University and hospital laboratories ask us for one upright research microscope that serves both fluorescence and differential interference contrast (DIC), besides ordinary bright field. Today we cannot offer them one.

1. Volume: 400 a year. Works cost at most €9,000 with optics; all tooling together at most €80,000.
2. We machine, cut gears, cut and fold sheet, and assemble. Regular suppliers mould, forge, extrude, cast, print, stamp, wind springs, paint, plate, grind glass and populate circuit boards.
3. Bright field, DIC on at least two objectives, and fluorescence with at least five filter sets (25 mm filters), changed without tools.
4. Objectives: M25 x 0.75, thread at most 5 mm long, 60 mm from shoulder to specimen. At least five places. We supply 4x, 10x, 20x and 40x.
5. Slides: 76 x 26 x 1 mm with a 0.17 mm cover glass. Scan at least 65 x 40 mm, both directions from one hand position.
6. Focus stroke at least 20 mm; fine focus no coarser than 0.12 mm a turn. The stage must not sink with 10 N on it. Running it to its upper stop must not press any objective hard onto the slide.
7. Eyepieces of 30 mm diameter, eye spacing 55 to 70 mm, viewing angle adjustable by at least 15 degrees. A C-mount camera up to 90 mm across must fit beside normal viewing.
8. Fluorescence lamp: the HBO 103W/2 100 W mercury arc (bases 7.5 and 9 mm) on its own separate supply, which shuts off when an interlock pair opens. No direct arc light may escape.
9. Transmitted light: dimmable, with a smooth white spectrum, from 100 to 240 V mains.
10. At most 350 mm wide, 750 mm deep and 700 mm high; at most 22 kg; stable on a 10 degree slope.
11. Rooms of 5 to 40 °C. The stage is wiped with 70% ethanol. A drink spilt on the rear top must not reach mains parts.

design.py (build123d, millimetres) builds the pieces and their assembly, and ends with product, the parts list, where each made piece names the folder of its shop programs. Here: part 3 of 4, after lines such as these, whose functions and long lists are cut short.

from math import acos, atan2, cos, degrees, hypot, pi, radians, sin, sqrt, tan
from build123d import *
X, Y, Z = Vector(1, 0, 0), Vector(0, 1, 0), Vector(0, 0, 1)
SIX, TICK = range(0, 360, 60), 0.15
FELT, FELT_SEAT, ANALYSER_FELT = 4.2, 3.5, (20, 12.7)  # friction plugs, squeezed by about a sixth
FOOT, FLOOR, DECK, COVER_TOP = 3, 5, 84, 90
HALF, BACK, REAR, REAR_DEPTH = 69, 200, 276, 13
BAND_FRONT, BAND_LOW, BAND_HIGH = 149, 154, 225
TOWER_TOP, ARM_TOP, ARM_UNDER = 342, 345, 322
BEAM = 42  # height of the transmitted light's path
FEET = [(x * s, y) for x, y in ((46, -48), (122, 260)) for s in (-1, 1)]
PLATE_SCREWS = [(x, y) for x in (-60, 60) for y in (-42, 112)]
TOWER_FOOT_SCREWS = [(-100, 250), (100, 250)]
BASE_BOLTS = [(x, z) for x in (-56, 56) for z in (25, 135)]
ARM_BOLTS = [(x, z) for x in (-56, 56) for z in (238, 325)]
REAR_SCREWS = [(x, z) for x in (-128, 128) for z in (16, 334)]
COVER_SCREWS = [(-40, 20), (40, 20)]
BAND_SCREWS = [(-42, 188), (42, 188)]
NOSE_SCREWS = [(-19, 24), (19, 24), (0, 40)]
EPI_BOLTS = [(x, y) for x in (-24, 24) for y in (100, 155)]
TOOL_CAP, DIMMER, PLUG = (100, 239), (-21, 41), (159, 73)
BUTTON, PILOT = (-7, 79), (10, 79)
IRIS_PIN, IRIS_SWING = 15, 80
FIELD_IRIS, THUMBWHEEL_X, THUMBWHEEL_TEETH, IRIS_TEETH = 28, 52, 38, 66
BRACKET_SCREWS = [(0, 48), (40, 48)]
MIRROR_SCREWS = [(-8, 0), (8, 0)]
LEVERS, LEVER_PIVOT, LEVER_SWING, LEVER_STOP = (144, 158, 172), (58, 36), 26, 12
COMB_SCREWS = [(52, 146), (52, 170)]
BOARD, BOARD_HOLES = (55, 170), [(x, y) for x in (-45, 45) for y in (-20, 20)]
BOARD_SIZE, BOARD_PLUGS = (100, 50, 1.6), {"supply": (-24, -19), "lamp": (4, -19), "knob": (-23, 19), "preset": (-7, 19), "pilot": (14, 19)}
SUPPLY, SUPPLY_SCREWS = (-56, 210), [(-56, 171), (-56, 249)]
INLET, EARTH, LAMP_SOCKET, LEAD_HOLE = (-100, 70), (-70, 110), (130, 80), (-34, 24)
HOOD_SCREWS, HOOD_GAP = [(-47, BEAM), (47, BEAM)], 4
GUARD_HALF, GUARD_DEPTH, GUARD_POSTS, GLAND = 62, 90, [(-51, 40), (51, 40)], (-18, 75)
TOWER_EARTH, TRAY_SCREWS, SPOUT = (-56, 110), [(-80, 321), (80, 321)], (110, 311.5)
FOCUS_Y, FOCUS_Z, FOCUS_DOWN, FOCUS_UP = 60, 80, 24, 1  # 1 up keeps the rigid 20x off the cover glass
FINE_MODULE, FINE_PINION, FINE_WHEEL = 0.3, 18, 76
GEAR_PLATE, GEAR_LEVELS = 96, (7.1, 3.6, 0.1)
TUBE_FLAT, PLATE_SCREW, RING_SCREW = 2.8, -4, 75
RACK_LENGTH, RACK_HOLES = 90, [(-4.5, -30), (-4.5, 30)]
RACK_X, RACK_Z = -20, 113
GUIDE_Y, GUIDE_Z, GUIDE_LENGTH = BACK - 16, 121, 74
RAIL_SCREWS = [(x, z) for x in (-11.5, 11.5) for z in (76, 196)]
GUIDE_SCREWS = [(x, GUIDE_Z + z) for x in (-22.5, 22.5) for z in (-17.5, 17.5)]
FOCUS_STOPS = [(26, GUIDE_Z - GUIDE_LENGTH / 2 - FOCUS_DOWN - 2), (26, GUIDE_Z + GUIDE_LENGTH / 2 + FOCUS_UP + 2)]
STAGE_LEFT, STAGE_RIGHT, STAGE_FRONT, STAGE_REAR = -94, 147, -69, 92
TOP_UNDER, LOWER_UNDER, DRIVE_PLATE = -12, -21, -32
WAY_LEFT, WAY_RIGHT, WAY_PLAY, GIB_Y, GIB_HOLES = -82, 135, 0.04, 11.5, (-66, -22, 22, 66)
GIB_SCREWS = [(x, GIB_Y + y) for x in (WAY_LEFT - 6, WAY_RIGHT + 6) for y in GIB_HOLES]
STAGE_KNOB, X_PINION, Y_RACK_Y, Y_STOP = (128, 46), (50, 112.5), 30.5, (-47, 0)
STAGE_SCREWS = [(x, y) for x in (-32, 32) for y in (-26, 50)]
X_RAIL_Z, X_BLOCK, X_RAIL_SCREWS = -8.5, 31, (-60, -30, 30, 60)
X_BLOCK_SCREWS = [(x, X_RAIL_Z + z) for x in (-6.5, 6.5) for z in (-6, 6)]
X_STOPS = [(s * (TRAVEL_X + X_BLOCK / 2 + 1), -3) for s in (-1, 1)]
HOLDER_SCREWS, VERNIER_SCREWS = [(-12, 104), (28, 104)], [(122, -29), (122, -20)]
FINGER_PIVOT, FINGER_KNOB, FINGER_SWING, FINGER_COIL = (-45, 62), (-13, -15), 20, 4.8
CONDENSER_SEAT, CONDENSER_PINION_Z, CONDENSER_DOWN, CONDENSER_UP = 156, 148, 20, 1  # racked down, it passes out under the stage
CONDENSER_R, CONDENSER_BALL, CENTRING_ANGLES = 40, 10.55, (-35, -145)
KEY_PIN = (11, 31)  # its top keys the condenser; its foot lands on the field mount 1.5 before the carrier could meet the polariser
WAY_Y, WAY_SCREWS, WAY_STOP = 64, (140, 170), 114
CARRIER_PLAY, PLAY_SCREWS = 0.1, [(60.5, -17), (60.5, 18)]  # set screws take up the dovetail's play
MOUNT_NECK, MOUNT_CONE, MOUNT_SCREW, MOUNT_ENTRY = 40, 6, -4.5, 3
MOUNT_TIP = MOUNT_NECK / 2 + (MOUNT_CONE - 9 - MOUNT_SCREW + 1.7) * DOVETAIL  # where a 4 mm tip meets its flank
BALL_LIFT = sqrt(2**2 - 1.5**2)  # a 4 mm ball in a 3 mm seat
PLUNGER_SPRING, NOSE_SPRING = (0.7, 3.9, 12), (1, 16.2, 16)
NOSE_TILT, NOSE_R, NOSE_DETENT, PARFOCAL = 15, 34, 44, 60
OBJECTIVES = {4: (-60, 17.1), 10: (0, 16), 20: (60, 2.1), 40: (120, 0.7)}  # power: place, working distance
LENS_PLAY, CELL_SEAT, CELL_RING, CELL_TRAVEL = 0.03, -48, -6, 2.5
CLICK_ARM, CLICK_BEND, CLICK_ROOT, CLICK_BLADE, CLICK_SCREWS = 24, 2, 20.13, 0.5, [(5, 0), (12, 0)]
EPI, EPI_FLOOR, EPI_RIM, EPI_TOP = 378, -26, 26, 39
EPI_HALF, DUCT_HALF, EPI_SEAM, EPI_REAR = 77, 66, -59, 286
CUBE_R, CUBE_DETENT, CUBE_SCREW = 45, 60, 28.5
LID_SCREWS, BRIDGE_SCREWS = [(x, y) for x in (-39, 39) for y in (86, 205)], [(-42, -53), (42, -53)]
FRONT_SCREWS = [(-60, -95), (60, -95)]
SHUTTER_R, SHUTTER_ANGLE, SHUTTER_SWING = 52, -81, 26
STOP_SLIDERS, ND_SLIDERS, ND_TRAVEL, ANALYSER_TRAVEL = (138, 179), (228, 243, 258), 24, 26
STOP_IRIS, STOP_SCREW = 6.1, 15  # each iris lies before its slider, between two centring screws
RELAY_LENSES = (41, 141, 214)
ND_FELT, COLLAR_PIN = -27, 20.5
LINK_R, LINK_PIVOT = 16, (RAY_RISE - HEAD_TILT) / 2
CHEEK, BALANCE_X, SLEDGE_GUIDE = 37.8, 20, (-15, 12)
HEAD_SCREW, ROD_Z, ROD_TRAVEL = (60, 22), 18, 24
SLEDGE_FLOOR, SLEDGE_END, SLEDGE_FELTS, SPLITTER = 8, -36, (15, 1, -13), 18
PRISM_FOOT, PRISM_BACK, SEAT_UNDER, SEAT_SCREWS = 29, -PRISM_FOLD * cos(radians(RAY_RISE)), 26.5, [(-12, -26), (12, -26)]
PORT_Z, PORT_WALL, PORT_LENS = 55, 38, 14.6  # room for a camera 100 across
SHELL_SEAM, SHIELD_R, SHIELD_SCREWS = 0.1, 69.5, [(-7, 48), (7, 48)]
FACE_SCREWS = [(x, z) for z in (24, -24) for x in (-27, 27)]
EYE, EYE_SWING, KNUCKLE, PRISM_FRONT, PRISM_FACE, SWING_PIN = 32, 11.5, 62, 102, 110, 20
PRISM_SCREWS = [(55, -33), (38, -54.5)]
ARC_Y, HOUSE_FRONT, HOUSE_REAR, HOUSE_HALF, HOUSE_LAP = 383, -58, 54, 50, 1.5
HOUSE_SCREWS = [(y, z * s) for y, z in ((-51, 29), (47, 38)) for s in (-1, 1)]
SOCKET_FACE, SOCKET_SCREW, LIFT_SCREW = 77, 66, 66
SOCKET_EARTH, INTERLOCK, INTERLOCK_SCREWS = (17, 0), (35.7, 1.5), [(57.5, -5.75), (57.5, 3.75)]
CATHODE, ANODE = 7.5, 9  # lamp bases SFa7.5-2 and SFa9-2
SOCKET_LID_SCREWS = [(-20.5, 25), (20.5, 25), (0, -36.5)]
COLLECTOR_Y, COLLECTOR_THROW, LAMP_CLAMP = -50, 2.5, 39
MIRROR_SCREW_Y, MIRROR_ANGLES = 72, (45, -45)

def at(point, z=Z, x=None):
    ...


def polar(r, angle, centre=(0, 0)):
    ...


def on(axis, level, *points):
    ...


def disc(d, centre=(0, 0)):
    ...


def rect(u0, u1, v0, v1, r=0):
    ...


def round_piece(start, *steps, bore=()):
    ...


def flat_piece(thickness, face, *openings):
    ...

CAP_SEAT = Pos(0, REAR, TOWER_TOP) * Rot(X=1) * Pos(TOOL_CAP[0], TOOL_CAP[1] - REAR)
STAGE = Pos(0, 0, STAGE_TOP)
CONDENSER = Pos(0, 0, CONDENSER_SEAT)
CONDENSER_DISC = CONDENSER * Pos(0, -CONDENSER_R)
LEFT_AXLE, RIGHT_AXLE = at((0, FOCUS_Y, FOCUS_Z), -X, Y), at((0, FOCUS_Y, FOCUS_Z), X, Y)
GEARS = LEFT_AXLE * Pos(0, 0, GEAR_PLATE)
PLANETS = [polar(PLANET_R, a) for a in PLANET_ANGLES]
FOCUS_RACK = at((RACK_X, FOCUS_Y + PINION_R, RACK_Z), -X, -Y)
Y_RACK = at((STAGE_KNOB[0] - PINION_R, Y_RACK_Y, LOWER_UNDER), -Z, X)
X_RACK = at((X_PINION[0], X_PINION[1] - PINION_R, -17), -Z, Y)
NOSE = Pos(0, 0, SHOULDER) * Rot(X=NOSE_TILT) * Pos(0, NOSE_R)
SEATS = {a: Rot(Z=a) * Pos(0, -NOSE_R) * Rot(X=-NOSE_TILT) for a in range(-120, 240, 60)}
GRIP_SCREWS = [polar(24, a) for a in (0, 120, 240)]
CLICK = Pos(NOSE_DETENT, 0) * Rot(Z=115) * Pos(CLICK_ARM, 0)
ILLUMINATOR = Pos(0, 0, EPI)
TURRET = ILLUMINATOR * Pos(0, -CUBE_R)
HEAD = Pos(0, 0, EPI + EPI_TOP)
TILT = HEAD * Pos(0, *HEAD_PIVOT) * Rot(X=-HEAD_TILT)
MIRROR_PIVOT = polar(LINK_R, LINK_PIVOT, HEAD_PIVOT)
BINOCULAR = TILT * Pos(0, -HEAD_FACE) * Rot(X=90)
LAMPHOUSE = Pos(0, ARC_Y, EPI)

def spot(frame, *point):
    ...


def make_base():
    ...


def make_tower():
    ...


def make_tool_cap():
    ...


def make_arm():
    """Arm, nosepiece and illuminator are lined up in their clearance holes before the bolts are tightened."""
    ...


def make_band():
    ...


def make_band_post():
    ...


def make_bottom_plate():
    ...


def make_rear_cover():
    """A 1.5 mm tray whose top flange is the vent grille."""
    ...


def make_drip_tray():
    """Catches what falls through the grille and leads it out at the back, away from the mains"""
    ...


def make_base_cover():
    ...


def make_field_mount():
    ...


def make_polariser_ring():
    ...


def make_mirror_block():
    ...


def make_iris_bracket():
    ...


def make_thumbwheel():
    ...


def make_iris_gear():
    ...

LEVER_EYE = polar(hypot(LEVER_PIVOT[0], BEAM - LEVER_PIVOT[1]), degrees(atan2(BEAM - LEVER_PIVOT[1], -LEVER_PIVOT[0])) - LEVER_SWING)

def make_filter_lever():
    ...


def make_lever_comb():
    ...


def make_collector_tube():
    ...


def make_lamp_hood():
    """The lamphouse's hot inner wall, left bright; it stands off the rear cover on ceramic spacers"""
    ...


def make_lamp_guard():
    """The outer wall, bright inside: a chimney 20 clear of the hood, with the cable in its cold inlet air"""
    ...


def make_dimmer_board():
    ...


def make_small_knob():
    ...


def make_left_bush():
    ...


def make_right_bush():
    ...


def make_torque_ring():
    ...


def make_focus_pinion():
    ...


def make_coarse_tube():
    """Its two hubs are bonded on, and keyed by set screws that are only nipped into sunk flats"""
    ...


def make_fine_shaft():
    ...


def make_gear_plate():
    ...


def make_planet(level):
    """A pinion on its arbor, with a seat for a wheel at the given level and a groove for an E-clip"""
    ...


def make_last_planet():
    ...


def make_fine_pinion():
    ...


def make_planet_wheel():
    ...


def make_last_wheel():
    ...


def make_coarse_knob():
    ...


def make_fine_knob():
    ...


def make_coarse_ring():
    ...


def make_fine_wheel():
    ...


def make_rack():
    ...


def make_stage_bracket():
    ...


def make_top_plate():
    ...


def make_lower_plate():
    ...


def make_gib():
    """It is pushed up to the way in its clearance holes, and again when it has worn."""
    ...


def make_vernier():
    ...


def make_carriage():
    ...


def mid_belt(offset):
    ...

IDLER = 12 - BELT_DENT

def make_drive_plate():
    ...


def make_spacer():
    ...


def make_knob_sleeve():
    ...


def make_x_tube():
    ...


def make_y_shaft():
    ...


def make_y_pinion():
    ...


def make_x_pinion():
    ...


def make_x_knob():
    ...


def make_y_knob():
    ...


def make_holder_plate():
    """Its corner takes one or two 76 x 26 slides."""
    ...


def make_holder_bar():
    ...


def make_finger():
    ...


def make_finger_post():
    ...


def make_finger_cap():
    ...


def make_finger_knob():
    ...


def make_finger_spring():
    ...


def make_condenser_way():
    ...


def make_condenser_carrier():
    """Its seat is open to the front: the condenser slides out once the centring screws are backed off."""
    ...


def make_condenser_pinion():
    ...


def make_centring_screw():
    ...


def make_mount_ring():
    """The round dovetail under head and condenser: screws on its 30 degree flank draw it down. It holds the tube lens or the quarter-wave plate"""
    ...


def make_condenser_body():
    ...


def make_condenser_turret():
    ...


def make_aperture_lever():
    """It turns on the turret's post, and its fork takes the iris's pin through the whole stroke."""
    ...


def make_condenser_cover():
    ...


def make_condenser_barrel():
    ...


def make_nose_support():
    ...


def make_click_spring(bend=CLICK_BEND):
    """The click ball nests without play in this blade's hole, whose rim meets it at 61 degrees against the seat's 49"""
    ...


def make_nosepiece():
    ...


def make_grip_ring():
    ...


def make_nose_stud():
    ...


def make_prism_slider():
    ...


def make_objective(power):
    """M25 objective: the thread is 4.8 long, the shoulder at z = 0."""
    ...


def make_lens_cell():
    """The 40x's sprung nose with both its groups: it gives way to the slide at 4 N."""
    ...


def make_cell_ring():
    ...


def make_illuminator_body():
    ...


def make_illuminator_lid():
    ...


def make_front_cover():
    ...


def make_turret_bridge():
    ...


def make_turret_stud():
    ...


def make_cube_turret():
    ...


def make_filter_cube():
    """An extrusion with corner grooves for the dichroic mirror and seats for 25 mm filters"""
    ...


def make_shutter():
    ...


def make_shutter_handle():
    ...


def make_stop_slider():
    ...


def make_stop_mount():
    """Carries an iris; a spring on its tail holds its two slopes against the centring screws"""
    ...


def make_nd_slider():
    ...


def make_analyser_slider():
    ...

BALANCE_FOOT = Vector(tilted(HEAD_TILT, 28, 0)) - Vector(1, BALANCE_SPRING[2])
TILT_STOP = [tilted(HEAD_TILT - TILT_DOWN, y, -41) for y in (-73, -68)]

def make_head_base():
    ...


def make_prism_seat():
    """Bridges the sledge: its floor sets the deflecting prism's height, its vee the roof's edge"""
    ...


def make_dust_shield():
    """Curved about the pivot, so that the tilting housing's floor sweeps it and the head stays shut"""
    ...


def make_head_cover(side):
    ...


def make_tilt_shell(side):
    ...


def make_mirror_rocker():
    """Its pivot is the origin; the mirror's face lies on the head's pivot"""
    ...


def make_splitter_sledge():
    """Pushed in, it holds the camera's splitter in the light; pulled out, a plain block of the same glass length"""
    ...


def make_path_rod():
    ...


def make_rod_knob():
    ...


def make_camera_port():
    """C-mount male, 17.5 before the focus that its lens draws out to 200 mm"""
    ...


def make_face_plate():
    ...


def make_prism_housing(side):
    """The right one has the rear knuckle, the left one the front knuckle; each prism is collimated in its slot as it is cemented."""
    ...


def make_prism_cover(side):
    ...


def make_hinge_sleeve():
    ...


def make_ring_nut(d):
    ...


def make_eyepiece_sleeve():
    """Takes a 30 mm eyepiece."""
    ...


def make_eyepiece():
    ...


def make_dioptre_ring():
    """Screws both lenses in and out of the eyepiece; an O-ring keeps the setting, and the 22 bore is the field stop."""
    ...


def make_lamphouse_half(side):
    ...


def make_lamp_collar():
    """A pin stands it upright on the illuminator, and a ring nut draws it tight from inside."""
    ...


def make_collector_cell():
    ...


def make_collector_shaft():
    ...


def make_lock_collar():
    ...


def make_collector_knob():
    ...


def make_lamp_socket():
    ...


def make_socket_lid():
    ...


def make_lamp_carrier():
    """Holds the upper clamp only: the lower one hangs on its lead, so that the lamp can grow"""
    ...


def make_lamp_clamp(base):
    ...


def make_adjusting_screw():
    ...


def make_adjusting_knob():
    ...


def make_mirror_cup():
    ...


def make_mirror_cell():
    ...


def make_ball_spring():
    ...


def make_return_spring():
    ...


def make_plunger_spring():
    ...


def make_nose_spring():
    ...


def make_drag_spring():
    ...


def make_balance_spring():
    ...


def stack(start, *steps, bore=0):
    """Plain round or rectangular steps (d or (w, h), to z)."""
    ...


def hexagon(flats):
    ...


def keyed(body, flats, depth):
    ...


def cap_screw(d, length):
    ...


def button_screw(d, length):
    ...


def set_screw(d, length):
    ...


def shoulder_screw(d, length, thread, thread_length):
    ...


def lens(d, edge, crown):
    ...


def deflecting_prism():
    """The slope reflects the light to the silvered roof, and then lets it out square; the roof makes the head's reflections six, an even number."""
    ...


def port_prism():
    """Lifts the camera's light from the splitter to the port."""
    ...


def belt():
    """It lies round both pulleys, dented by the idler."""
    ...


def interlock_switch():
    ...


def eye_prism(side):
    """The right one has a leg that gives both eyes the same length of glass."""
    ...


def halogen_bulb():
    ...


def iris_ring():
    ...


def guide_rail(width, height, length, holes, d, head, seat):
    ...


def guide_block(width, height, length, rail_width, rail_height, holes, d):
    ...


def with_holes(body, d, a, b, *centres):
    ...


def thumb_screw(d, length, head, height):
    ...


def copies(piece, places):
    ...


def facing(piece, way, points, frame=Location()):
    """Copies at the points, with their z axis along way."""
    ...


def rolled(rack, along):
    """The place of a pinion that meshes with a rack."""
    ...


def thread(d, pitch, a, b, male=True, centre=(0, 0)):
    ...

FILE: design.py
# Threads that are cut on the lathe or formed in a mould
THREADS = {
    "Band post": [thread(4, 0.7, -7, -1.5)], "Field mount": [thread(33, 1, -6, -2)], "Collector tube": [thread(30, 1, -7, -2)],
    "Left bush": [thread(20, 1, 81, 69)], "Torque ring": [thread(20, 1, 81, 70, False)],
    "Gear plate": [thread(54, 1, 0, -15.5)], "Coarse knob": [thread(54, 1, 31, 15.5, False)],
    "Knob sleeve": [thread(12, 1, -5, -1.5)], "Centring screw": [thread(4, 0.5, 0, 18.5)], "Mount ring": [thread(33, 1, 5, 1.5)],
    "Condenser barrel": [thread(25, 0.75, -4.8, -1.3)], "Nose stud": [thread(6, 1, 24, 18)],
    **{f"Objective {power}x": [thread(25, 0.75, 4.8, 1.3)] for power in OBJECTIVES},
    "Path rod": [thread(4, 0.7, -7, -1.5), thread(4, 0.7, 45, 38.5)], "Camera port": [thread(20, 1, -5.6, -2), thread(25.4, 0.794, 54, 51.3)],
    "Hinge sleeve": [thread(27, 1, -7, -2)], "Hinge nut": [thread(27, 1, 6, 0, False)], "Eyepiece sleeve": [thread(33, 1, -7, -1.6)],
    "Eyepiece": [thread(28, 1, 4.5, -6.5, False)], "Dioptre ring": [thread(28, 1, -3, 5.5)],
    "Lamp collar": [thread(33, 1, -15, -9)], "Collar nut": [thread(33, 1, 6, 0, False)], "Adjusting screw": [thread(4, 0.7, 0, 16.5)],
}

if __name__ == "__main__":
    rear_face = REAR + REAR_DEPTH + 1.5
    focus_guide, x_guide = at((0, BACK, GUIDE_Z), -Y, Z), STAGE * at((0, STAGE_REAR, X_RAIL_Z), Y, X)
    field_iris, thumbwheel = (at((x, FIELD_IRIS, BEAM), -Y, X) for x in (0, THUMBWHEEL_X))
    levers = [at((LEVER_PIVOT[0], y + 2, LEVER_PIVOT[1]), -Y, X) for y in LEVERS]
    field, polariser = Pos(0, 0, DECK - 1), Pos(0, 0, DECK + 14) * Rot(Z=-35)
    dimmer, button = at((-68, *DIMMER), -X, Y), at((BUTTON[0], -66, BUTTON[1]), -Y, X)
    hood, tube = at((0, rear_face, BEAM), Y, -X), at((0, BACK + 8, BEAM), Y, X)
    board = at((BOARD[0], rear_face - 8, BOARD[1]), -Y, X)
    y_rack, x_rack, stage_knob = STAGE * Y_RACK, STAGE * X_RACK, STAGE * at((*STAGE_KNOB, DRIVE_PLATE), -Z, X)
    finger, y_pinion = STAGE * Pos(*FINGER_PIVOT), rolled(y_rack, Y_RACK_Y - STAGE_KNOB[1])
    condenser_pinion = rolled(FOCUS_RACK, CONDENSER_PINION_Z - RACK_Z)
    condenser_top = CONDENSER * Pos(0, 0, 27.3)
    objectives = {power: NOSE * SEATS[place] for power, (place, _) in OBJECTIVES.items()}
    balls = [NOSE * Pos(NOSE_DETENT, 0, 17 + BALL_LIFT), TURRET * Pos(CUBE_DETENT, 0, 25.5 + BALL_LIFT),
             CONDENSER_DISC * at((CONDENSER_BALL, 0, 8.8), -X, Y)]
    click_spring, plunger = NOSE * CLICK * Pos(0, 0, CLICK_ROOT), CONDENSER * at((0, MOUNT_TIP, MOUNT_SCREW), Y, X)
    cubes = [TURRET * Rot(Z=a) * Pos(0, CUBE_R) for a in SIX[:5]]  # the sixth place stays open for bright field and DIC
    shutter = TURRET * Pos(0, 0, EPI_FLOOR + 1)
    handle = shutter * Rot(Z=SHUTTER_ANGLE) * Pos(SHUTTER_R, 0)
    stops = [at((0, y, EPI), -Y, X) for y in STOP_SLIDERS]
    dimmers = [at((0, y + 1.5, EPI), -Y, X) for y in ND_SLIDERS]
    irises = [field_iris, CONDENSER * at((0, 0, 22.1), -Z, -Y), *[s * Pos(0, 0, STOP_IRIS + 2.5) * Rot(Z=90 + IRIS_SWING / 2) * Rot(X=180) for s in stops]]
    idler = STAGE * Pos(*mid_belt(IDLER), DRIVE_PLATE)
    gland = hood * at((-GUARD_HALF, *GLAND), -X, Y)
    analyser = Pos(0, 0, ARM_TOP - 3.15)
    rod = HEAD * at((19, 0, ROD_Z), X, Y)
    rocker = HEAD * at((0, *MIRROR_PIVOT), X, Y) * Rot(Z=LINK_PIVOT)
    pivots = [TILT * at((s * CHEEK, 0, 0), X * s, Y) for s in (1, -1)]
    balances = [HEAD * Pos(s * BALANCE_X, BALANCE_FOOT.X, BALANCE_FOOT.Y) for s in (1, -1)]
    eyes = [BINOCULAR * Pos(s * EYE, -EYE, PRISM_FACE + 7) for s in (1, -1)]
    collector, eccentric = LAMPHOUSE * at((0, COLLECTOR_Y, 0), Y, X), LAMPHOUSE * at((0, COLLECTOR_Y, 0), X, Z)
    reflector = LAMPHOUSE * at((0, 0, 0), Y, X)
    clamps = [LAMPHOUSE * at((0, 0, s * LAMP_CLAMP), X, Z) for s in (1, -1)]
    adjusters = [LAMPHOUSE * at((SOCKET_FACE - 15, 0, -4), X, Y), LAMPHOUSE * Pos(LIFT_SCREW, 0, 16), reflector * Pos(0, 0, 70),
                 *[reflector * Rot(Z=a) * at((22, 0, MIRROR_SCREW_Y), X, Y) for a in MIRROR_ANGLES]]
    up = lambda z: Pos(0, 0, z)
    over = lambda z: Pos(0, 0, z) * Rot(X=180)
    gap = 180 / FINE_WHEEL
    m2x6, m2x10, m4x8, m4x12, m4x16, m6x16, m6x20 = (cap_screw(*s) for s in ((2, 6), (2, 10), (4, 8), (4, 12), (4, 16), (6, 16), (6, 20)))
    b3x6, b3x10, b3x12, b4x8 = (button_screw(*s) for s in ((3, 6), (3, 10), (3, 12), (4, 8)))
    wave4, wave8, glass25, lens30, lens18 = stack(0, (9, 0.5), bore=4.3), stack(0, (16, 0.5), bore=8.4), stack(0, (25, 2)), lens(30, 4, 2), lens(18, 5, 1.5)
    pin = lambda d, length: round_piece(0, (d, length))
    toothed, tapping = stack(0, (8, 0.5), bore=4.3), stack(-13, (2.9, 0), (5.6, 2.2))
    fronts = {power: p * up(OBJECTIVES[power][1] - PARFOCAL + 0.1) for power, p in objectives.items()}
    felts = [*[NOSE * Rot(Z=a) * Pos(0, -46, 13 - FELT_SEAT) for a in SIX[:3]], *[p * Pos(ND_FELT, 0, 1.5 - FELT / 2) for p in dimmers],
             Pos(*ANALYSER_FELT, ARM_TOP - 3.2 - FELT_SEAT), field * Pos(0, 27.5, 15 - FELT_SEAT),
             *[HEAD * Pos(x, *SLEDGE_GUIDE) * over(2 + FELT_SEAT) for x in SLEDGE_FELTS]]

    assembly = Compound(children=[
        make_tower(),  # Tower-1
        make_base(),  # Base-1
        make_arm(),  # Arm-1
        *facing(m6x20, Y, on(Y, BACK + 8, *BASE_BOLTS, *ARM_BOLTS)),  # Frame bolt
        CAP_SEAT * Rot(Z=20) * make_tool_cap(),  # Tool cap-1
        Pos(0, BAND_FRONT) * make_band(),  # Band-1
        *facing(make_band_post(), -Y, on(Y, BACK, *BAND_SCREWS)),  # Band post
        *facing(b4x8, -Y, on(Y, BAND_FRONT, *BAND_SCREWS)),  # Band screw
        up(FOOT) * make_bottom_plate(),  # Bottom plate-1
        *facing(b4x8, -Z, on(Z, FOOT, *PLATE_SCREWS, *TOWER_FOOT_SCREWS, *MIRROR_SCREWS, *COMB_SCREWS, *BRACKET_SCREWS)),  # Plate screw
        *facing(round_piece(-FOOT, (17, 20, 0)), Z, on(Z, FOOT, *FEET)),  # Foot
        make_base_cover(),  # Base cover-1
        *facing(b3x12, Z, on(Z, COVER_TOP, *COVER_SCREWS)),  # Cover screw
        button * with_holes(stack(-12, ((9, 9), 0), ((11, 11), 1.5)), 5.1, -6, 1.5, (0, 0)),  # Preset switch-1
        button * stack(-4, (5, 3), ((9, 9), 5)),  # Preset button-1
        *facing(stack(-4, ((3, 0.5), 0), (3.8, 1), (3, 4.4), (2, 5.15)), -Y, on(Y, -62.5, PILOT)),  # Pilot LED
        *facing(round_piece(-7, (9.4, 10.8, -4.5), (9.9, 0), (13, 11, 1)), X, on(X, 68, PLUG)),  # Blanking plug
        dimmer * stack(-15, (17, -5), (7, 0), bore=6.05),  # Potentiometer-1
        dimmer * stack(-12, (6, 7.5)),  # Potentiometer shaft-1
        *copies(make_small_knob(), [dimmer * over(11.6), condenser_pinion * over(32)]),  # Small knob
        field * make_field_mount(),  # Field mount-1
        polariser * make_polariser_ring(),  # Polariser ring-1
        polariser * stack(15, (36, 17)),  # Polariser-1
        *facing(set_screw(3, 8), X, [(28.3, 0, 5)], polariser),  # Polariser screw
        *copies(stack(0, (4, FELT)), felts),  # Felt plug
        up(FLOOR) * make_mirror_block(),  # Mirror block-1
        at((0, 0, BEAM), (0, 1, 1), X) * stack(-2, ((30, 30), 0)),  # Base mirror-1
        up(FLOOR) * make_iris_bracket(),  # Iris bracket-1
        *copies(stack(0, (36, 5), bore=22), irises),  # Iris
        *copies(iris_ring(), irises),  # Iris ring
        field_iris * up(7) * make_iris_gear(),  # Iris gear-1
        thumbwheel * Rot(Z=180 / THUMBWHEEL_TEETH) * make_thumbwheel(),  # Thumbwheel-1
        *copies(shoulder_screw(4, 16, 3, 4), [thumbwheel, STAGE * Pos(*X_PINION, DRIVE_PLATE)]),  # Shoulder screw
        make_lever_comb(),  # Lever comb-1
        *copies(make_filter_lever(), levers),  # Filter lever
        *copies(glass25, [p * Pos(*LEVER_EYE, 4) for p in levers]),  # Base filter
        *copies(wave4, [*[p * up(-0.5) for p in levers], shutter * up(1.5)]),  # Small wave washer
        *facing(pin(4, 40), Y, on(Y, LEVERS[0] - 6, LEVER_PIVOT)),  # Lever pin
        *facing(pin(3, 40), Y, [(LEVER_PIVOT[0] - LEVER_STOP, LEVERS[0] - 6, LEVER_PIVOT[1])]),  # Lever stop pin

        Pos(0, REAR) * make_rear_cover(),  # Rear cover-1
        *copies(make_spacer(), [*[at(p, Y, X) for p in on(Y, REAR, *REAR_SCREWS)], *[STAGE * Pos(*c, DRIVE_PLATE) for c in GIB_SCREWS[6:]]]),  # Spacer
        *facing(button_screw(4, 25), Y, on(Y, rear_face, *REAR_SCREWS)),  # Rear screw
        *facing(with_holes(stack(0, ((97, 159), 30)), 3, 0, 6, (0, -39), (0, 39)), -Y, on(Y, rear_face - 1.5, SUPPLY)),  # Power supply
        *facing(b3x6, Y, on(Y, rear_face, *SUPPLY_SCREWS)),  # Panel screw

        *facing(stack(0, (8, HOOD_GAP), bore=3.2), Y, on(Y, rear_face, *HOOD_SCREWS)),  # Hood spacer
        *facing(button_screw(3, 16), Y, on(Y, rear_face + HOOD_GAP + 4, *HOOD_SCREWS)),  # Hood screw
        make_drip_tray(),  # Drip tray-1
        *facing(tapping, Y, on(Y, rear_face, *TRAY_SCREWS)),  # Tray screw
        *facing(stack(-28, ((28, 48), -3), ((29, 48), -1.5), ((28, 48), 0), ((33, 54), 3)), Y, on(Y, rear_face, INLET)),  # Mains inlet
        *facing(button_screw(4, 16), Y, on(Y, rear_face, EARTH)),  # Earth stud
        *facing(flat_piece(5, hexagon(7), disc(4)), -Y, on(Y, rear_face - 2, EARTH) + on(Y, rear_face - 7, EARTH)),  # Earth nut
        *facing(toothed, Y, on(Y, rear_face - 2, EARTH) + on(Y, BACK + 8, TOWER_EARTH)),  # Toothed washer
        *facing(b4x8, Y, on(Y, BACK + 8.5, TOWER_EARTH)),  # Bonding screw
        *facing(stack(-10, (16, -3), (17.2, -1.5), (16, 0), (20, 5), bore=11), Y, on(Y, rear_face, LAMP_SOCKET)),  # Lamp outlet
        *facing(round_piece(-4, (11, 5), (18, 16), (15, 28), (17, 33)), Y, on(Y, rear_face, LAMP_SOCKET)),  # Lamp plug
        board * make_dimmer_board(),  # Dimmer board-1
        *facing(stack(0, (4.2, 8), bore=3), -Y, [spot(board, *c, -8) for c in BOARD_HOLES] + on(Y, rear_face, *HOOD_SCREWS)),  # Standoff
        *facing(b3x6, Z, on(Z, 1.6, *BOARD_HOLES), board),  # Board screw
        tube * make_collector_tube(),  # Collector tube-1
        tube * up(-6) * glass25,  # Diffuser-1
        hood * make_lamp_hood(),  # Lamp hood-1
        hood * with_holes(with_holes(stack(57, (22, 67)), 3, 61, 67, (-7, 0), (7, 0)), 1.25, 57, 65, (0, -3.2), (0, 3.2)),  # Bulb holder-1
        hood * halogen_bulb(),  # Halogen bulb-1
        *facing(b3x6, Z, [(x, 0, 70) for x in (-7, 7)], hood),  # Bulb holder screw
        hood * make_lamp_guard(),  # Lamp guard-1
        *facing(flat_piece(GUARD_DEPTH, hexagon(8), disc(4)), Z, on(Z, 0, *GUARD_POSTS), hood),  # Guard post
        *facing(b4x8, -Z, on(Z, -1.5, *GUARD_POSTS), hood),  # Guard screw
        *facing(b4x8, Z, on(Z, GUARD_DEPTH + 1.5, *GUARD_POSTS), hood),  # Guard screw
        gland * stack(-8, (12, 0), (17, 22), bore=6.5),  # Gland-1
        gland * up(-7.5) * flat_piece(6, hexagon(18), disc(12)),  # Gland nut-1

        focus_guide * Pos(15, 0) * guide_rail(42, 9.5, 150, [(z - GUIDE_Z - 15, x) for x, z in RAIL_SCREWS], 4.5, 8, 5),  # Focus rail-1
        focus_guide * guide_block(60, 16, GUIDE_LENGTH, 42, 9.5, [(z - GUIDE_Z, x) for x, z in GUIDE_SCREWS], 4),  # Focus block-1
        *facing(m4x12, -Y, on(Y, BACK - 5, *RAIL_SCREWS) + on(Y, GUIDE_Y - 8, *GUIDE_SCREWS)),  # Guide screw
        *facing(pin(4, 20), -Y, on(Y, BACK + 8, *FOCUS_STOPS)),  # Focus stop
        make_stage_bracket(),  # Stage bracket-1
        *copies(make_rack(), [FOCUS_RACK, y_rack, x_rack]),  # Rack
        *copies(b3x10, [r * Pos(*c, 4) for r in (FOCUS_RACK, y_rack, x_rack) for c in RACK_HOLES]),  # Rack screw
        LEFT_AXLE * make_left_bush(),  # Left bush-1
        RIGHT_AXLE * make_right_bush(),  # Right bush-1
        rolled(FOCUS_RACK, FOCUS_Z - RACK_Z) * make_focus_pinion(),  # Focus pinion-1
        LEFT_AXLE * make_torque_ring(),  # Torque ring-1
        LEFT_AXLE * at((0, -17.98, 75), -Y, X) * set_screw(3, 8),  # Ring screw-1
        LEFT_AXLE * stack(79.5, (52, 80.5), bore=40),  # Focus wave washer-1
        LEFT_AXLE * make_coarse_tube(),  # Coarse tube-1
        LEFT_AXLE * make_fine_shaft(),  # Fine shaft-1
        GEARS * make_gear_plate(),  # Gear plate-1
        GEARS * make_drag_spring(),  # Drag spring-1
        GEARS * up(GEAR_LEVELS[0]) * make_fine_pinion(),  # Fine pinion-1
        GEARS * Pos(*PLANETS[0]) * make_planet(0),  # First planet-1
        GEARS * Pos(*PLANETS[1]) * make_planet(1),  # Second planet-1
        GEARS * Pos(*PLANETS[2]) * make_last_planet(),  # Last planet-1
        *copies(make_planet_wheel(), [GEARS * Pos(*c, z) * Rot(Z=a + gap) for c, z, a in zip(PLANETS, GEAR_LEVELS, (0, 120, 180))]),  # Planet wheel
        GEARS * up(-14.9) * Rot(Z=300 + gap) * make_last_wheel(),  # Last wheel-1
        *facing(flat_piece(0.6, disc(6), disc(2.3), rect(0, 3, -0.9, 0.9)), Z, on(Z, -8.68, *PLANETS[:2]), GEARS),  # Planet clip
        LEFT_AXLE * over(GEAR_PLATE + 15.5) * make_coarse_knob(),  # Coarse knob-1
        LEFT_AXLE * over(GEAR_PLATE + 35.2) * make_fine_knob(),  # Fine knob-1
        RIGHT_AXLE * make_coarse_ring(),  # Coarse ring-1
        RIGHT_AXLE * over(90) * make_fine_wheel(),  # Fine wheel-1
        *copies(set_screw(3, 8), [GEARS * at((0, TUBE_FLAT + 8, PLATE_SCREW), Y, X), RIGHT_AXLE * at((0, -TUBE_FLAT - 8, RING_SCREW), -Y, X)]),  # Tube screw

        STAGE * make_lower_plate(),  # Lower plate-1
        *facing(button_screw(4, 16), -Z, on(Z, LOWER_UNDER - 8, *STAGE_SCREWS), STAGE),  # Stage screw
        STAGE * make_top_plate(),  # Top plate-1
        *copies(make_gib(), [STAGE * Pos(x, GIB_Y, TOP_UNDER) * Rot(Z=a) for x, a in ((WAY_LEFT, 180), (WAY_RIGHT, 0))]),  # Gib
        *facing(b3x12, -Z, on(Z, TOP_UNDER - 7, *GIB_SCREWS[:6]), STAGE),  # Gib screw
        *copies(pin(4, 12), [STAGE * Pos(*Y_STOP, LOWER_UNDER + 1), at((0, WAY_Y, WAY_STOP), -Y, X)]),  # Stop pin
        STAGE * make_vernier(),  # Vernier-1
        *facing(b3x10, -Z, on(Z, LOWER_UNDER - 4, *VERNIER_SCREWS), STAGE),  # Vernier screw
        x_guide * guide_rail(7, 4.8, 130, [(x, 0) for x in X_RAIL_SCREWS], 2.4, 4.2, 2.5),  # Cross rail-1
        x_guide * guide_block(17, 8, X_BLOCK, 7, 4.8, [(x, z - X_RAIL_Z) for x, z in X_BLOCK_SCREWS], 2),  # Cross block-1
        *facing(m2x6, Z, [(x, 0, 2.5) for x in X_RAIL_SCREWS], x_guide),  # Cross rail screw
        *facing(pin(2, 12), Y, on(Y, STAGE_REAR - 5, *X_STOPS), STAGE),  # Cross stop
        STAGE * make_carriage(),  # Carriage-1
        *facing(m2x10, Y, on(Y, 108, *X_BLOCK_SCREWS), STAGE),  # Carriage screw
        STAGE * up(DRIVE_PLATE) * make_drive_plate(),  # Drive plate-1
        *facing(button_screw(3, 30), -Z, on(Z, DRIVE_PLATE - 5, *GIB_SCREWS[6:]), STAGE),  # Drive plate screw
        stage_knob * up(5) * make_knob_sleeve(),  # Knob sleeve-1
        stage_knob * make_x_tube(),  # X tube-1
        stage_knob * up(41.1) * make_x_knob(),  # X knob-1
        y_pinion * make_y_pinion(),  # Y pinion-1
        y_pinion * make_y_shaft(),  # Y shaft-1
        stage_knob * over(105.9) * make_y_knob(),  # Y knob-1
        rolled(x_rack, 0) * make_x_pinion(),  # X pinion-1
        STAGE * Pos(*STAGE_KNOB, DRIVE_PLATE + 0.1) * stack(0, (12.4, 6), bore=8),  # Pulley-1
        STAGE * Pos(*X_PINION, DRIVE_PLATE + 0.1) * stack(0, (16, 0.6), (12.4, 5.4), (16, 6), bore=8),  # Flanged pulley-1
        STAGE * up(DRIVE_PLATE + 1) * belt(),  # Belt-1
        idler * stack(0, (5, 1), bore=3.1),  # Idler shim-1
        idler * up(1) * stack(0, (5.2, 4), bore=3),  # Idler inner ring-1
        idler * up(1) * stack(0, (10, 4), bore=5.6),  # Idler outer ring-1
        idler * up(5) * button_screw(3, 16),  # Idler screw-1
        idler * over(-5) * flat_piece(4, hexagon(5.5), disc(3)),  # Idler nut-1
        STAGE * up(0.1) * make_holder_plate(),  # Holder plate-1
        *facing(thumb_screw(3, 6, 8, 4), Z, on(Z, 1.1, *HOLDER_SCREWS), STAGE),  # Holder screw
        finger * up(1.1) * make_holder_bar(),  # Holder bar-1
        finger * up(0.2) * make_finger(),  # Finger-1
        finger * up(0.2) * make_finger_post(),  # Finger post-1
        finger * Pos(*FINGER_KNOB, 0.2) * make_finger_knob(),  # Finger knob-1
        finger * up(5.05) * make_finger_spring(),  # Finger spring-1
        finger * up(2.7) * make_finger_cap(),  # Finger cap-1
        finger * up(9) * b3x6,  # Finger screw-1

        make_condenser_way(),  # Condenser way-1
        *facing(b3x10, -Y, [(0, WAY_Y - 4, z) for z in WAY_SCREWS]),  # Way screw
        CONDENSER * make_condenser_carrier(),  # Condenser carrier-1
        condenser_pinion * make_condenser_pinion(),  # Condenser pinion-1
        *copies(stack(0, (15, 1), bore=8.4), [condenser_pinion * up(20), eccentric * up(HOUSE_HALF)]),  # Spring washer
        *facing(set_screw(3, 4), X, on(X, 14.75, *PLAY_SCREWS), CONDENSER),  # Play screw
        *copies(make_centring_screw(), [CONDENSER * Rot(Z=a) * at((MOUNT_TIP, 0, MOUNT_SCREW), X, Y) for a in CENTRING_ANGLES]),  # Centring screw
        CONDENSER * Pos(*KEY_PIN, -31.5) * pin(4, 35),  # Key pin-1
        plunger * pin(4, 8),  # Plunger-1
        plunger * up(8) * make_plunger_spring(),  # Plunger spring-1
        plunger * up(16 + PLUNGER_SPRING[2]) * set_screw(5, 8),  # Plunger screw-1
        *copies(make_mount_ring(), [CONDENSER, HEAD]),  # Mount ring
        CONDENSER * stack(-4, (30, -2)),  # Quarter wave plate-1
        CONDENSER_DISC * make_condenser_body(),  # Condenser body-1
        CONDENSER_DISC * make_condenser_turret(),  # Condenser turret-1
        *facing(glass25, Z, [(*polar(CONDENSER_R, a), 9.5) for a in (90, 30)], CONDENSER_DISC),  # Condenser prism
        CONDENSER_DISC * up(12.55) * make_aperture_lever(),  # Aperture lever-1
        CONDENSER_DISC * up(15.3) * make_condenser_cover(),  # Condenser cover-1
        *facing(b3x10, Z, [(0, y, 19.3) for y in (-7, 7)], CONDENSER_DISC),  # Condenser screw
        condenser_top * make_condenser_barrel(),  # Condenser barrel-1
        condenser_top * over(21.9) * lens(12, 2, 4),  # Condenser top lens-1
        condenser_top * over(4) * lens(21, 4, 3),  # Condenser lens-1
        *copies(Sphere(2), balls),  # Ball
        *copies(make_ball_spring(), [p * up(2) for p in balls[1:]]),  # Ball spring
        click_spring * make_click_spring(),  # Click spring-1
        *facing(button_screw(3, 5), -Z, on(Z, 0, *CLICK_SCREWS), click_spring),  # Click screw

        NOSE * make_nose_support(),  # Nose support-1
        *facing(m4x16, Z, on(Z, ARM_UNDER + 8, *NOSE_SCREWS)),  # Nose screw
        NOSE * make_nosepiece(),  # Nosepiece-1
        NOSE * make_grip_ring(),  # Grip ring-1
        *facing(b3x6, Z, on(Z, 15, *GRIP_SCREWS), NOSE),  # Grip screw
        NOSE * up(5) * stack(0, (27, 8), bore=20),  # Bearing inner ring-1
        NOSE * up(5) * stack(0, (36, 8), bore=27.06),  # Bearing outer ring-1
        NOSE * make_nose_stud(),  # Nose stud-1
        *copies(make_prism_slider(), [NOSE * Rot(Z=a) for a in SIX[:3]]),  # Prism slider
        *copies(stack(9.5, (12, 12.5)), [NOSE * Rot(Z=a) * Pos(0, -31) for a in SIX[:3]]),  # Objective prism
        objectives[4] * make_objective(4),  # Objective 4x-1
        objectives[10] * make_objective(10),  # Objective 10x-1
        objectives[20] * make_objective(20),  # Objective 20x-1
        objectives[40] * make_objective(40),  # Objective 40x-1
        objectives[40] * make_lens_cell(),  # Lens cell-1
        objectives[40] * up(CELL_RING - NOSE_SPRING[2]) * make_nose_spring(),  # Nose spring-1
        objectives[40] * make_cell_ring(),  # Cell ring-1
        fronts[4] * lens(14, 4, 1.5),  # Front lens 4x-1
        fronts[10] * lens(14, 4, 1.5),  # Front lens 10x-1
        fronts[20] * lens(6, 4, 1.5),  # Front lens 20x-1
        fronts[40] * lens(6, 4, 1.5),  # Front lens 40x-1
        objectives[4] * up(-20) * lens18,  # Rear lens 4x-1
        objectives[10] * up(-20) * lens18,  # Rear lens 10x-1
        objectives[20] * up(-20) * lens18,  # Rear lens 20x-1
        objectives[40] * up(-20) * lens(12, 5, 1.5),  # Rear lens 40x-1
        *copies(lens30, [field * up(17), at((0, RELAY_LENSES[0], EPI), Y, X)]),  # Lens
        *facing(lens30, Y, [(0, y, EPI) for y in RELAY_LENSES[1:]]),  # Stop lens
        *copies(lens30, [tube * up(78), collector * over(22)]),  # Collector lens
        HEAD * over(-2) * lens30,  # Tube lens-1
        BINOCULAR * lens18,  # Relay lens-1

        analyser * make_analyser_slider(),  # Analyser slider-1
        analyser * stack(0.5, (22, 2.5)),  # Analyser-1
        ILLUMINATOR * make_illuminator_body(),  # Illuminator body-1
        *facing(m6x16, Z, on(Z, EPI_FLOOR, *EPI_BOLTS) + on(Z, EPI_TOP - 8, *LID_SCREWS), ILLUMINATOR),  # Illuminator bolt
        ILLUMINATOR * make_illuminator_lid(),  # Illuminator lid-1
        TURRET * make_front_cover(),  # Front cover-1
        *facing(tapping, -Z, on(Z, EPI_FLOOR - 3, *FRONT_SCREWS), ILLUMINATOR),  # Front screw
        TURRET * up(EPI_RIM) * make_turret_bridge(),  # Turret bridge-1
        *facing(m4x8, Z, on(Z, EPI_TOP - 5, *BRIDGE_SCREWS), ILLUMINATOR),  # Bridge screw
        TURRET * up(EPI_RIM) * make_turret_stud(),  # Turret stud-1
        TURRET * up(EPI_RIM + 3.98) * keyed(round_piece(-10, (4, -2.48), (4, 8.96, 0)), 2.5, 1.8),  # Turret screw-1
        TURRET * make_cube_turret(),  # Cube turret-1
        *copies(make_filter_cube(), cubes),  # Filter cube
        *copies(b3x10, [c * Pos(0, CUBE_SCREW - CUBE_R, 23) for c in cubes]),  # Cube screw
        *copies(glass25, [c * at((0, 16, 0), Y, X) for c in cubes]),  # Exciter
        *copies(glass25, [c * up(16) for c in cubes]),  # Barrier
        *copies(stack(-0.55, ((26, 38), 0.55)), [c * Rot(X=45) for c in cubes]),  # Dichroic
        shutter * make_shutter(),  # Shutter-1
        shutter * up(2.2) * stack(0, (9, 0.8), bore=4.3),  # Shutter washer-1
        shutter * shoulder_screw(4, 3, 3, 4),  # Shutter pivot-1
        handle * make_shutter_handle(),  # Shutter handle-1
        handle * up(1.5) * b3x6,  # Handle screw-1
        *copies(make_stop_slider(), stops),  # Stop slider
        *copies(make_stop_mount(), [s * up(STOP_IRIS - 2) for s in stops]),  # Stop mount
        *facing(set_screw(4, 12), X, [(46.7, y - STOP_IRIS, s * STOP_SCREW) for y in STOP_SLIDERS for s in (-1, 1)], ILLUMINATOR),  # Stop screw
        *copies(make_nd_slider(), dimmers),  # ND slider
        *copies(stack(0.5, (18, 2.5)), dimmers),  # ND glass

        HEAD * make_head_base(),  # Head base-1
        *facing(set_screw(4, 16), -Y, [(0, -16 - MOUNT_TIP, MOUNT_SCREW)], HEAD),  # Head clamp screw
        HEAD * make_head_cover(1),  # Right head cover-1
        HEAD * make_head_cover(-1),  # Left head cover-1
        *copies(b3x6, [HEAD * at((s * 50.5, *HEAD_SCREW), X * s, Y) for s in (1, -1)]),  # Head cover screw
        HEAD * make_splitter_sledge(),  # Splitter sledge-1
        HEAD * up(SLEDGE_FLOOR) * stack(0, ((SPLITTER, SPLITTER), SPLITTER)),  # Port splitter-1
        HEAD * Pos(-ROD_TRAVEL, 0, SLEDGE_FLOOR) * stack(0, ((SPLITTER, SPLITTER), SPLITTER)),  # Compensating block-1
        HEAD * at((48.3, *SLEDGE_GUIDE), -X, Y) * pin(4, 90),  # Guide pin-1
        rod * make_path_rod(),  # Path rod-1
        rod * up(37) * make_rod_knob(),  # Rod knob-1
        HEAD * at((-SPLITTER / 2, 0, 0), X, Y) * port_prism(),  # Port prism-1
        HEAD * at((0, PORT_WALL, PORT_Z), Y, X) * make_camera_port(),  # Camera port-1
        HEAD * at((0, PORT_WALL + PORT_LENS, PORT_Z), Y, X) * lens(18, 3, -1),  # Port lens-1
        HEAD * make_prism_seat(),  # Prism seat-1
        *facing(b3x12, Z, on(Z, SEAT_UNDER + 6, *SEAT_SCREWS), HEAD),  # Seat screw
        HEAD * deflecting_prism(),  # Deflecting prism-1
        HEAD * make_dust_shield(),  # Dust shield-1
        *facing(tapping, -Y, on(Y, TILT_STOP[0][0], *SHIELD_SCREWS), HEAD),  # Shield screw
        TILT * make_tilt_shell(1),  # Right tilt shell-1
        TILT * make_tilt_shell(-1),  # Left tilt shell-1
        *copies(stack(0, (28, 1.2), bore=8.4), pivots),  # Friction washer
        *copies(wave8, [p * up(5.2) for p in pivots]),  # Wave washer
        *copies(shoulder_screw(8, 6, 6, 7), pivots),  # Tilt pivot
        *copies(make_balance_spring(), balances),  # Balance spring
        rocker * make_mirror_rocker(),  # Mirror rocker-1
        rocker * up(-38) * pin(4, 76),  # Rocker pin-1
        rocker * Pos(-LINK_R, LINK_R, 23) * pin(3, 20),  # Link pin-1
        rocker * at((-LINK_R, -1.5, 0), X, Z) * stack(0, ((30, 20), 2)),  # Tilt mirror-1
        BINOCULAR * make_face_plate(),  # Face plate-1
        *facing(b3x10, Z, on(Z, 4, *FACE_SCREWS[:2]), BINOCULAR),  # Face screw
        *facing(b3x10, -Z, on(Z, -5, *FACE_SCREWS[2:]), BINOCULAR),  # Face screw
        BINOCULAR * make_prism_housing(1),  # Right prism housing-1
        BINOCULAR * make_prism_housing(-1),  # Left prism housing-1
        BINOCULAR * Rot(Z=-45) * make_hinge_sleeve(),  # Hinge sleeve-1
        BINOCULAR * up(-7) * make_ring_nut(27),  # Hinge nut-1
        *facing(stack(0, (36, 1), bore=28.4), Z, [(0, 0, -1), (0, 0, KNUCKLE + 7)], BINOCULAR),  # Hinge wave washer
        *facing(pin(3, 10), Z, [(0, SWING_PIN + 2, 1), (0, SWING_PIN, KNUCKLE - 6.5)], BINOCULAR),  # Short pin
        eccentric * Pos(COLLECTOR_THROW, 0, 14.3) * pin(3, 10),  # Short pin-3
        BINOCULAR * Rot(Z=-45) * stack(35, ((16, 16), 51)),  # Eye splitter-1
        BINOCULAR * Rot(Z=-45) * at((0, 8.5, 34), -Y, X) * eye_prism(1),  # Right prism-1
        BINOCULAR * Rot(Z=-135) * at((0, 8.5, 76), -Y, X) * eye_prism(-1),  # Left prism-1
        BINOCULAR * make_prism_cover(1),  # Right prism cover-1
        BINOCULAR * make_prism_cover(-1),  # Left prism cover-1
        *facing(m2x10, Z, [(s * x, y, PRISM_FACE - 2) for s in (1, -1) for x, y in PRISM_SCREWS], BINOCULAR),  # Prism cover screw
        *copies(make_eyepiece_sleeve(), [e * up(-7) for e in eyes]),  # Eyepiece sleeve
        *copies(make_eyepiece(), eyes),  # Eyepiece
        *copies(make_dioptre_ring(), eyes),  # Dioptre ring
        *copies(Torus(16.75, 0.75), [e * up(10) for e in eyes]),  # Drag ring
        *copies(lens(24, 4, 2), [e * over(-7) for e in eyes]),  # Field lens
        *copies(lens(24, 4, 2), [e * up(20) for e in eyes]),  # Eye lens

        at((0, EPI_REAR, EPI), Y, X) * make_lamp_collar(),  # Lamp collar-1
        at((0, EPI_REAR - 8, EPI), -Y, X) * make_ring_nut(33),  # Collar nut-1
        at((0, EPI_REAR - 6, EPI - COLLAR_PIN), Y, X) * pin(3, 10),  # Short pin-4
        LAMPHOUSE * at((39, *INTERLOCK), X, Y) * pin(3, 10),  # Short pin-5
        LAMPHOUSE * make_lamphouse_half(1),  # Right lamphouse-1
        LAMPHOUSE * make_lamphouse_half(-1),  # Left lamphouse-1
        *facing(cap_screw(4, 50), -X, on(X, -42, *HOUSE_SCREWS[:2]) + on(X, -42.5, *HOUSE_SCREWS[2:]), LAMPHOUSE),  # Lamphouse screw
        *facing(toothed, X, [(43.5, *SOCKET_EARTH), (HOUSE_HALF, 0, SOCKET_SCREW), *on(X, -42.5, *HOUSE_SCREWS[2:])], LAMPHOUSE),  # Toothed washer
        collector * make_collector_cell(),  # Collector cell-1
        eccentric * make_collector_shaft(),  # Collector shaft-1
        eccentric * up(HOUSE_HALF + 1) * Rot(Z=90) * make_lock_collar(),  # Lock collar-1
        *facing(set_screw(3, 4), Y, [(0, 7.98, HOUSE_HALF + 4.25)], eccentric),  # Lock screw
        eccentric * over(72) * make_collector_knob(),  # Collector knob-1
        LAMPHOUSE * make_lamp_socket(),  # Lamp socket-1
        *facing(thumb_screw(4, 12, 11, 13), X, [(HOUSE_HALF + 0.5, 0, SOCKET_SCREW)], LAMPHOUSE),  # Socket screw
        LAMPHOUSE * interlock_switch(),  # Interlock switch-1
        *facing(cap_screw(2, 16), Y, on(Y, 42, *INTERLOCK_SCREWS), LAMPHOUSE),  # Switch screw
        LAMPHOUSE * at((SOCKET_FACE, 0, 0), X, Y) * make_socket_lid(),  # Socket lid-1
        *facing(m2x6, X, on(X, SOCKET_FACE + 3, *SOCKET_LID_SCREWS), LAMPHOUSE),  # Socket lid screw
        LAMPHOUSE * Pos(LIFT_SCREW, 33, -34) * stack(-10, (13, 0), (10, 5), (12, 7), bore=8),  # Grommet-1
        LAMPHOUSE * make_lamp_carrier(),  # Lamp carrier-1
        clamps[0] * make_lamp_clamp(CATHODE),  # Lamp clamp-1
        clamps[1] * make_lamp_clamp(ANODE),  # Anode clamp-1
        clamps[0] * up(32) * m4x16,  # Terminal screw-1
        clamps[1] * up(24) * m4x8,  # Lower terminal screw-1
        *facing(b4x8, -X, on(X, 43.5, SOCKET_EARTH), LAMPHOUSE),  # Earth screw
        *copies(set_screw(4, 6), [c * over(-6 - base / 2) for c, base in zip(clamps, (CATHODE, ANODE))]),  # Lamp clamp screw
        LAMPHOUSE * round_piece(-45, (ANODE, -30), (6, -9), (6, 11, -4), (11, 4), (11, 6, 9), (6, 30), (CATHODE, 45)),  # Arc lamp-1
        reflector * make_mirror_cup(),  # Mirror cup-1
        reflector * make_mirror_cell(),  # Mirror cell-1
        reflector * stack(57, (40, 61)),  # Back mirror-1
        *copies(make_adjusting_screw(), adjusters),  # Adjusting screw
        *copies(make_adjusting_knob(), [a * over(37) for a in adjusters]),  # Adjusting knob
        *copies(make_return_spring(), [adjusters[0] * up(8), LAMPHOUSE * Pos(LIFT_SCREW - 4, 0, -33), adjusters[2] * up(8),
                                       reflector * at((-16.7, 0, MIRROR_SCREW_Y), -X, Y), *[s * at((-24, 0, STOP_IRIS), -X, Y) for s in stops]]),  # Return spring
    ])

    def pick(text):
        """Copy names from a list such as 'Base, Foot-2, Screw-1..4'."""
        names = []
        for item in text.split(", "):
            name, _, numbers = item.partition("-")
            span = [int(n) for n in (numbers or "1").split("..")]
            names += [f"{name}-{k}" for k in range(span[0], span[-1] + 1)]
        return names

    def made(material, finish, names, **more):
        return {n: {"folder": n.lower().replace(" ", "_"), "material": material, "finish": finish, **({"threads": THREADS[n]} if n in THREADS else {}), **more}
                for n in names.split(", ")}

    def bought(what, names, **more):
        return {n: {"bought": what, **more} for n in names.split(", ")}

    def joint(kind, name, parent, frame, span=None, **more):
        return {"name": name, "type": kind, "on": parent, "moves": name, "at": frame.position, "axis": Plane(frame).z_dir,
                **({"range": span} if span else {}), **more}

    def put(names, way=None, travel=40, **more):
        return {"put": pick(names), **({"from": way, "travel": travel} if way else {}), **more}

    def group(name, way, travel, *steps, **more):
        return [{"group": name, "steps": list(steps)}, {"put": ["@" + name], **({"from": way, "travel": travel} if way else {}), **more}]

    def geared(follows, drive, ratio, pair):
        return {"follows": follows, "drive": drive, "ratio": ratio, "between": pick(pair)}

    def wire(d, colour, *points):
        return {"d": d, "finish": colour + " rubber", "through": [["frame", *p] for p in points]}

    def pad(plug, pole, pitch=2.5):
        return spot(board, BOARD_PLUGS[plug][0] + pole * pitch, BOARD_PLUGS[plug][1], BOARD_SIZE[2]), -Y

    def act(name, moved, grip, point, by, *curve):
        return {"act": name, "joint": moved, "from": curve[0][0], "to": curve[-1][0], "grip": grip, "at": point, "hold": "Tower-1", "by": by, "curve": curve, "source": "worked"}

    def click(name, moved, wheel, point, k, peak):
        by = [f"Ball spring-{k - 1}" if k > 1 else "Click spring-1", [f"Ball-{k}", wheel]]
        return act(name, moved, wheel, point, by, (0, 0), (0.5, peak), (3, peak / 5), (57, peak / 5), (59.5, -peak / 2), (60, 0))

    WHITE, BLACK, GREY, KNOB = "#e9e7e2", "#15181d paint", "#5c6074 paint", "black plastic"
    ANODISED, SLATE = "#15181d anodised", "#27324a anodised"
    CAST, BAR, SHEET, BRASS, STAINLESS = "aluminium A356", "aluminium 6061-T6", "aluminium 5052-H32", "brass C360", "stainless steel 303"
    optics = {
        "Polariser": "glass polariser 36 x 2", "Analyser": "glass polariser 22 x 2", "Base filter": "neutral or daylight glass 25 x 2",
        "Diffuser": "ground glass diffuser 25 x 2", "Condenser prism": "Nomarski prism 25 x 2", "Objective prism": "Nomarski prism 12 x 3",
        "Condenser top lens": "lens 12 mm, f 12.5", "Condenser lens": "aspheric lens 21 mm, f 33", "Lens": "lens 30 mm, f 85",
        "Collector lens": "aspheric quartz lens 30 mm, f 32", "Tube lens": "achromatic lens 30 mm, f 120", "Relay lens": "achromatic lens 18 mm, f 48",
        **{f"{end} lens {power}x": f"{end.lower()} lens group of a matched {power}x set, f {200 // power}" for power in OBJECTIVES for end in ("Front", "Rear")},
        "Exciter": "excitation band-pass glass 25 x 2", "Barrier": "emission band-pass glass 25 x 2", "Dichroic": "dichroic mirror 26 x 38 x 1.1",
        "ND glass": "neutral density glass 18 x 2", "Port splitter": "beam splitter cube 18", "Eye splitter": "beam splitter cube 16",
        "Compensating block": "polished N-BK7 glass cube 18", "Port prism": "rhomboid prism 18, offset 38", "Port lens": "achromatic lens 18 mm, f -75",
        "Stop lens": "quartz lens 30 mm, f 45",
        "Quarter wave plate": "quarter-wave plate 30 x 2",  # fixed over the turning polariser, it sets the DIC bias (de Senarmont)
        "Deflecting prism": "60 degree deviating roof prism 24, roof silvered", "Left prism": "rhomboid prism 17",
        "Right prism": "trapezoid prism 17 with a compensating block",
        "Field lens": "field lens 24 mm of a 10x set", "Eye lens": "eye lens 24 mm of a 10x set"}
    mirrors = {"Base mirror": "front surface mirror 30 x 30", "Tilt mirror": "front surface mirror 30 x 20", "Back mirror": "concave mirror 40"}
    standard = {
        "ISO4762 M6x20": "Frame bolt", "ISO4762 M6x16": "Illuminator bolt", "ISO4762 M4x8": "Bridge screw, Lower terminal screw", "ISO4762 M4x12": "Guide screw",
        "ISO7380 M4x16": "Stage screw, Earth stud", "ISO4762 M4x16": "Nose screw, Terminal screw", "ISO4762 M4x50": "Lamphouse screw",
        "ISO4762 M2x6": "Cross rail screw, Socket lid screw", "ISO4762 M2x10": "Carriage screw, Prism cover screw",
        "ISO7380 M4x8": "Band screw, Plate screw, Earth screw, Bonding screw, Guard screw", "ISO7380 M4x25": "Rear screw", "ISO4762 M2x16": "Switch screw",
        "ISO7380 M3x5": "Click screw", "ISO7380 M3x16": "Hood screw, Idler screw", "ISO10511 M3": "Idler nut", "ISO4035 M12x1.5": "Gland nut",
        "ISO10511 M4": "Earth nut", "ISO10642 M4x10": "Turret screw", "ISO7089 M4": "Shutter washer",
        "ISO7380 M3x6": "Panel screw, Board screw, Bulb holder screw, Finger screw, Grip screw, Handle screw, Head cover screw",
        "ISO7380 M3x10": "Rack screw, Vernier screw, Way screw, Condenser screw, Cube screw, Face screw",
        "ISO7380 M3x12": "Cover screw, Gib screw, Seat screw", "ISO7380 M3x30": "Drive plate screw", "TAPPING 2.9x13": "Front screw, Tray screw, Shield screw",
        "ISO4026 M3x8": "Polariser screw, Tube screw, Ring screw", "ISO4026 M3x4": "Lock screw, Play screw", "ISO4026 M4x6": "Lamp clamp screw",
        "ISO4026 M4x16": "Head clamp screw", "ISO4026 M5x8": "Plunger screw", "ISO2338 4x8": "Plunger", "ISO4026 M4x12": "Stop screw", "ISO2338 4x35": "Key pin",
        "ISO2338 4x40": "Lever pin", "ISO2338 3x40": "Lever stop pin", "ISO2338 4x20": "Focus stop", "ISO2338 4x12": "Stop pin",
        "ISO2338 2x12": "Cross stop", "ISO2338 4x76": "Rocker pin", "ISO2338 4x90": "Guide pin", "ISO2338 3x20": "Link pin", "ISO2338 3x10": "Short pin",
        "DIN137 M4": "Small wave washer", "DIN137 M8": "Wave washer", "DIN6799 2.3": "Planet clip", "BALL 4": "Ball", "FOOT 20x3": "Foot",
        "BEARING 623": "Idler inner ring, Idler outer ring", "ORING 32x1.5": "Drag ring", "STANDOFF M3x8": "Standoff", "GLAND M12": "Gland", "LED 3": "Pilot LED"}
    steel = {"material": "steel", "finish": "steel"}
    nose, sight = Plane(NOSE).z_dir, Plane(BINOCULAR).z_dir
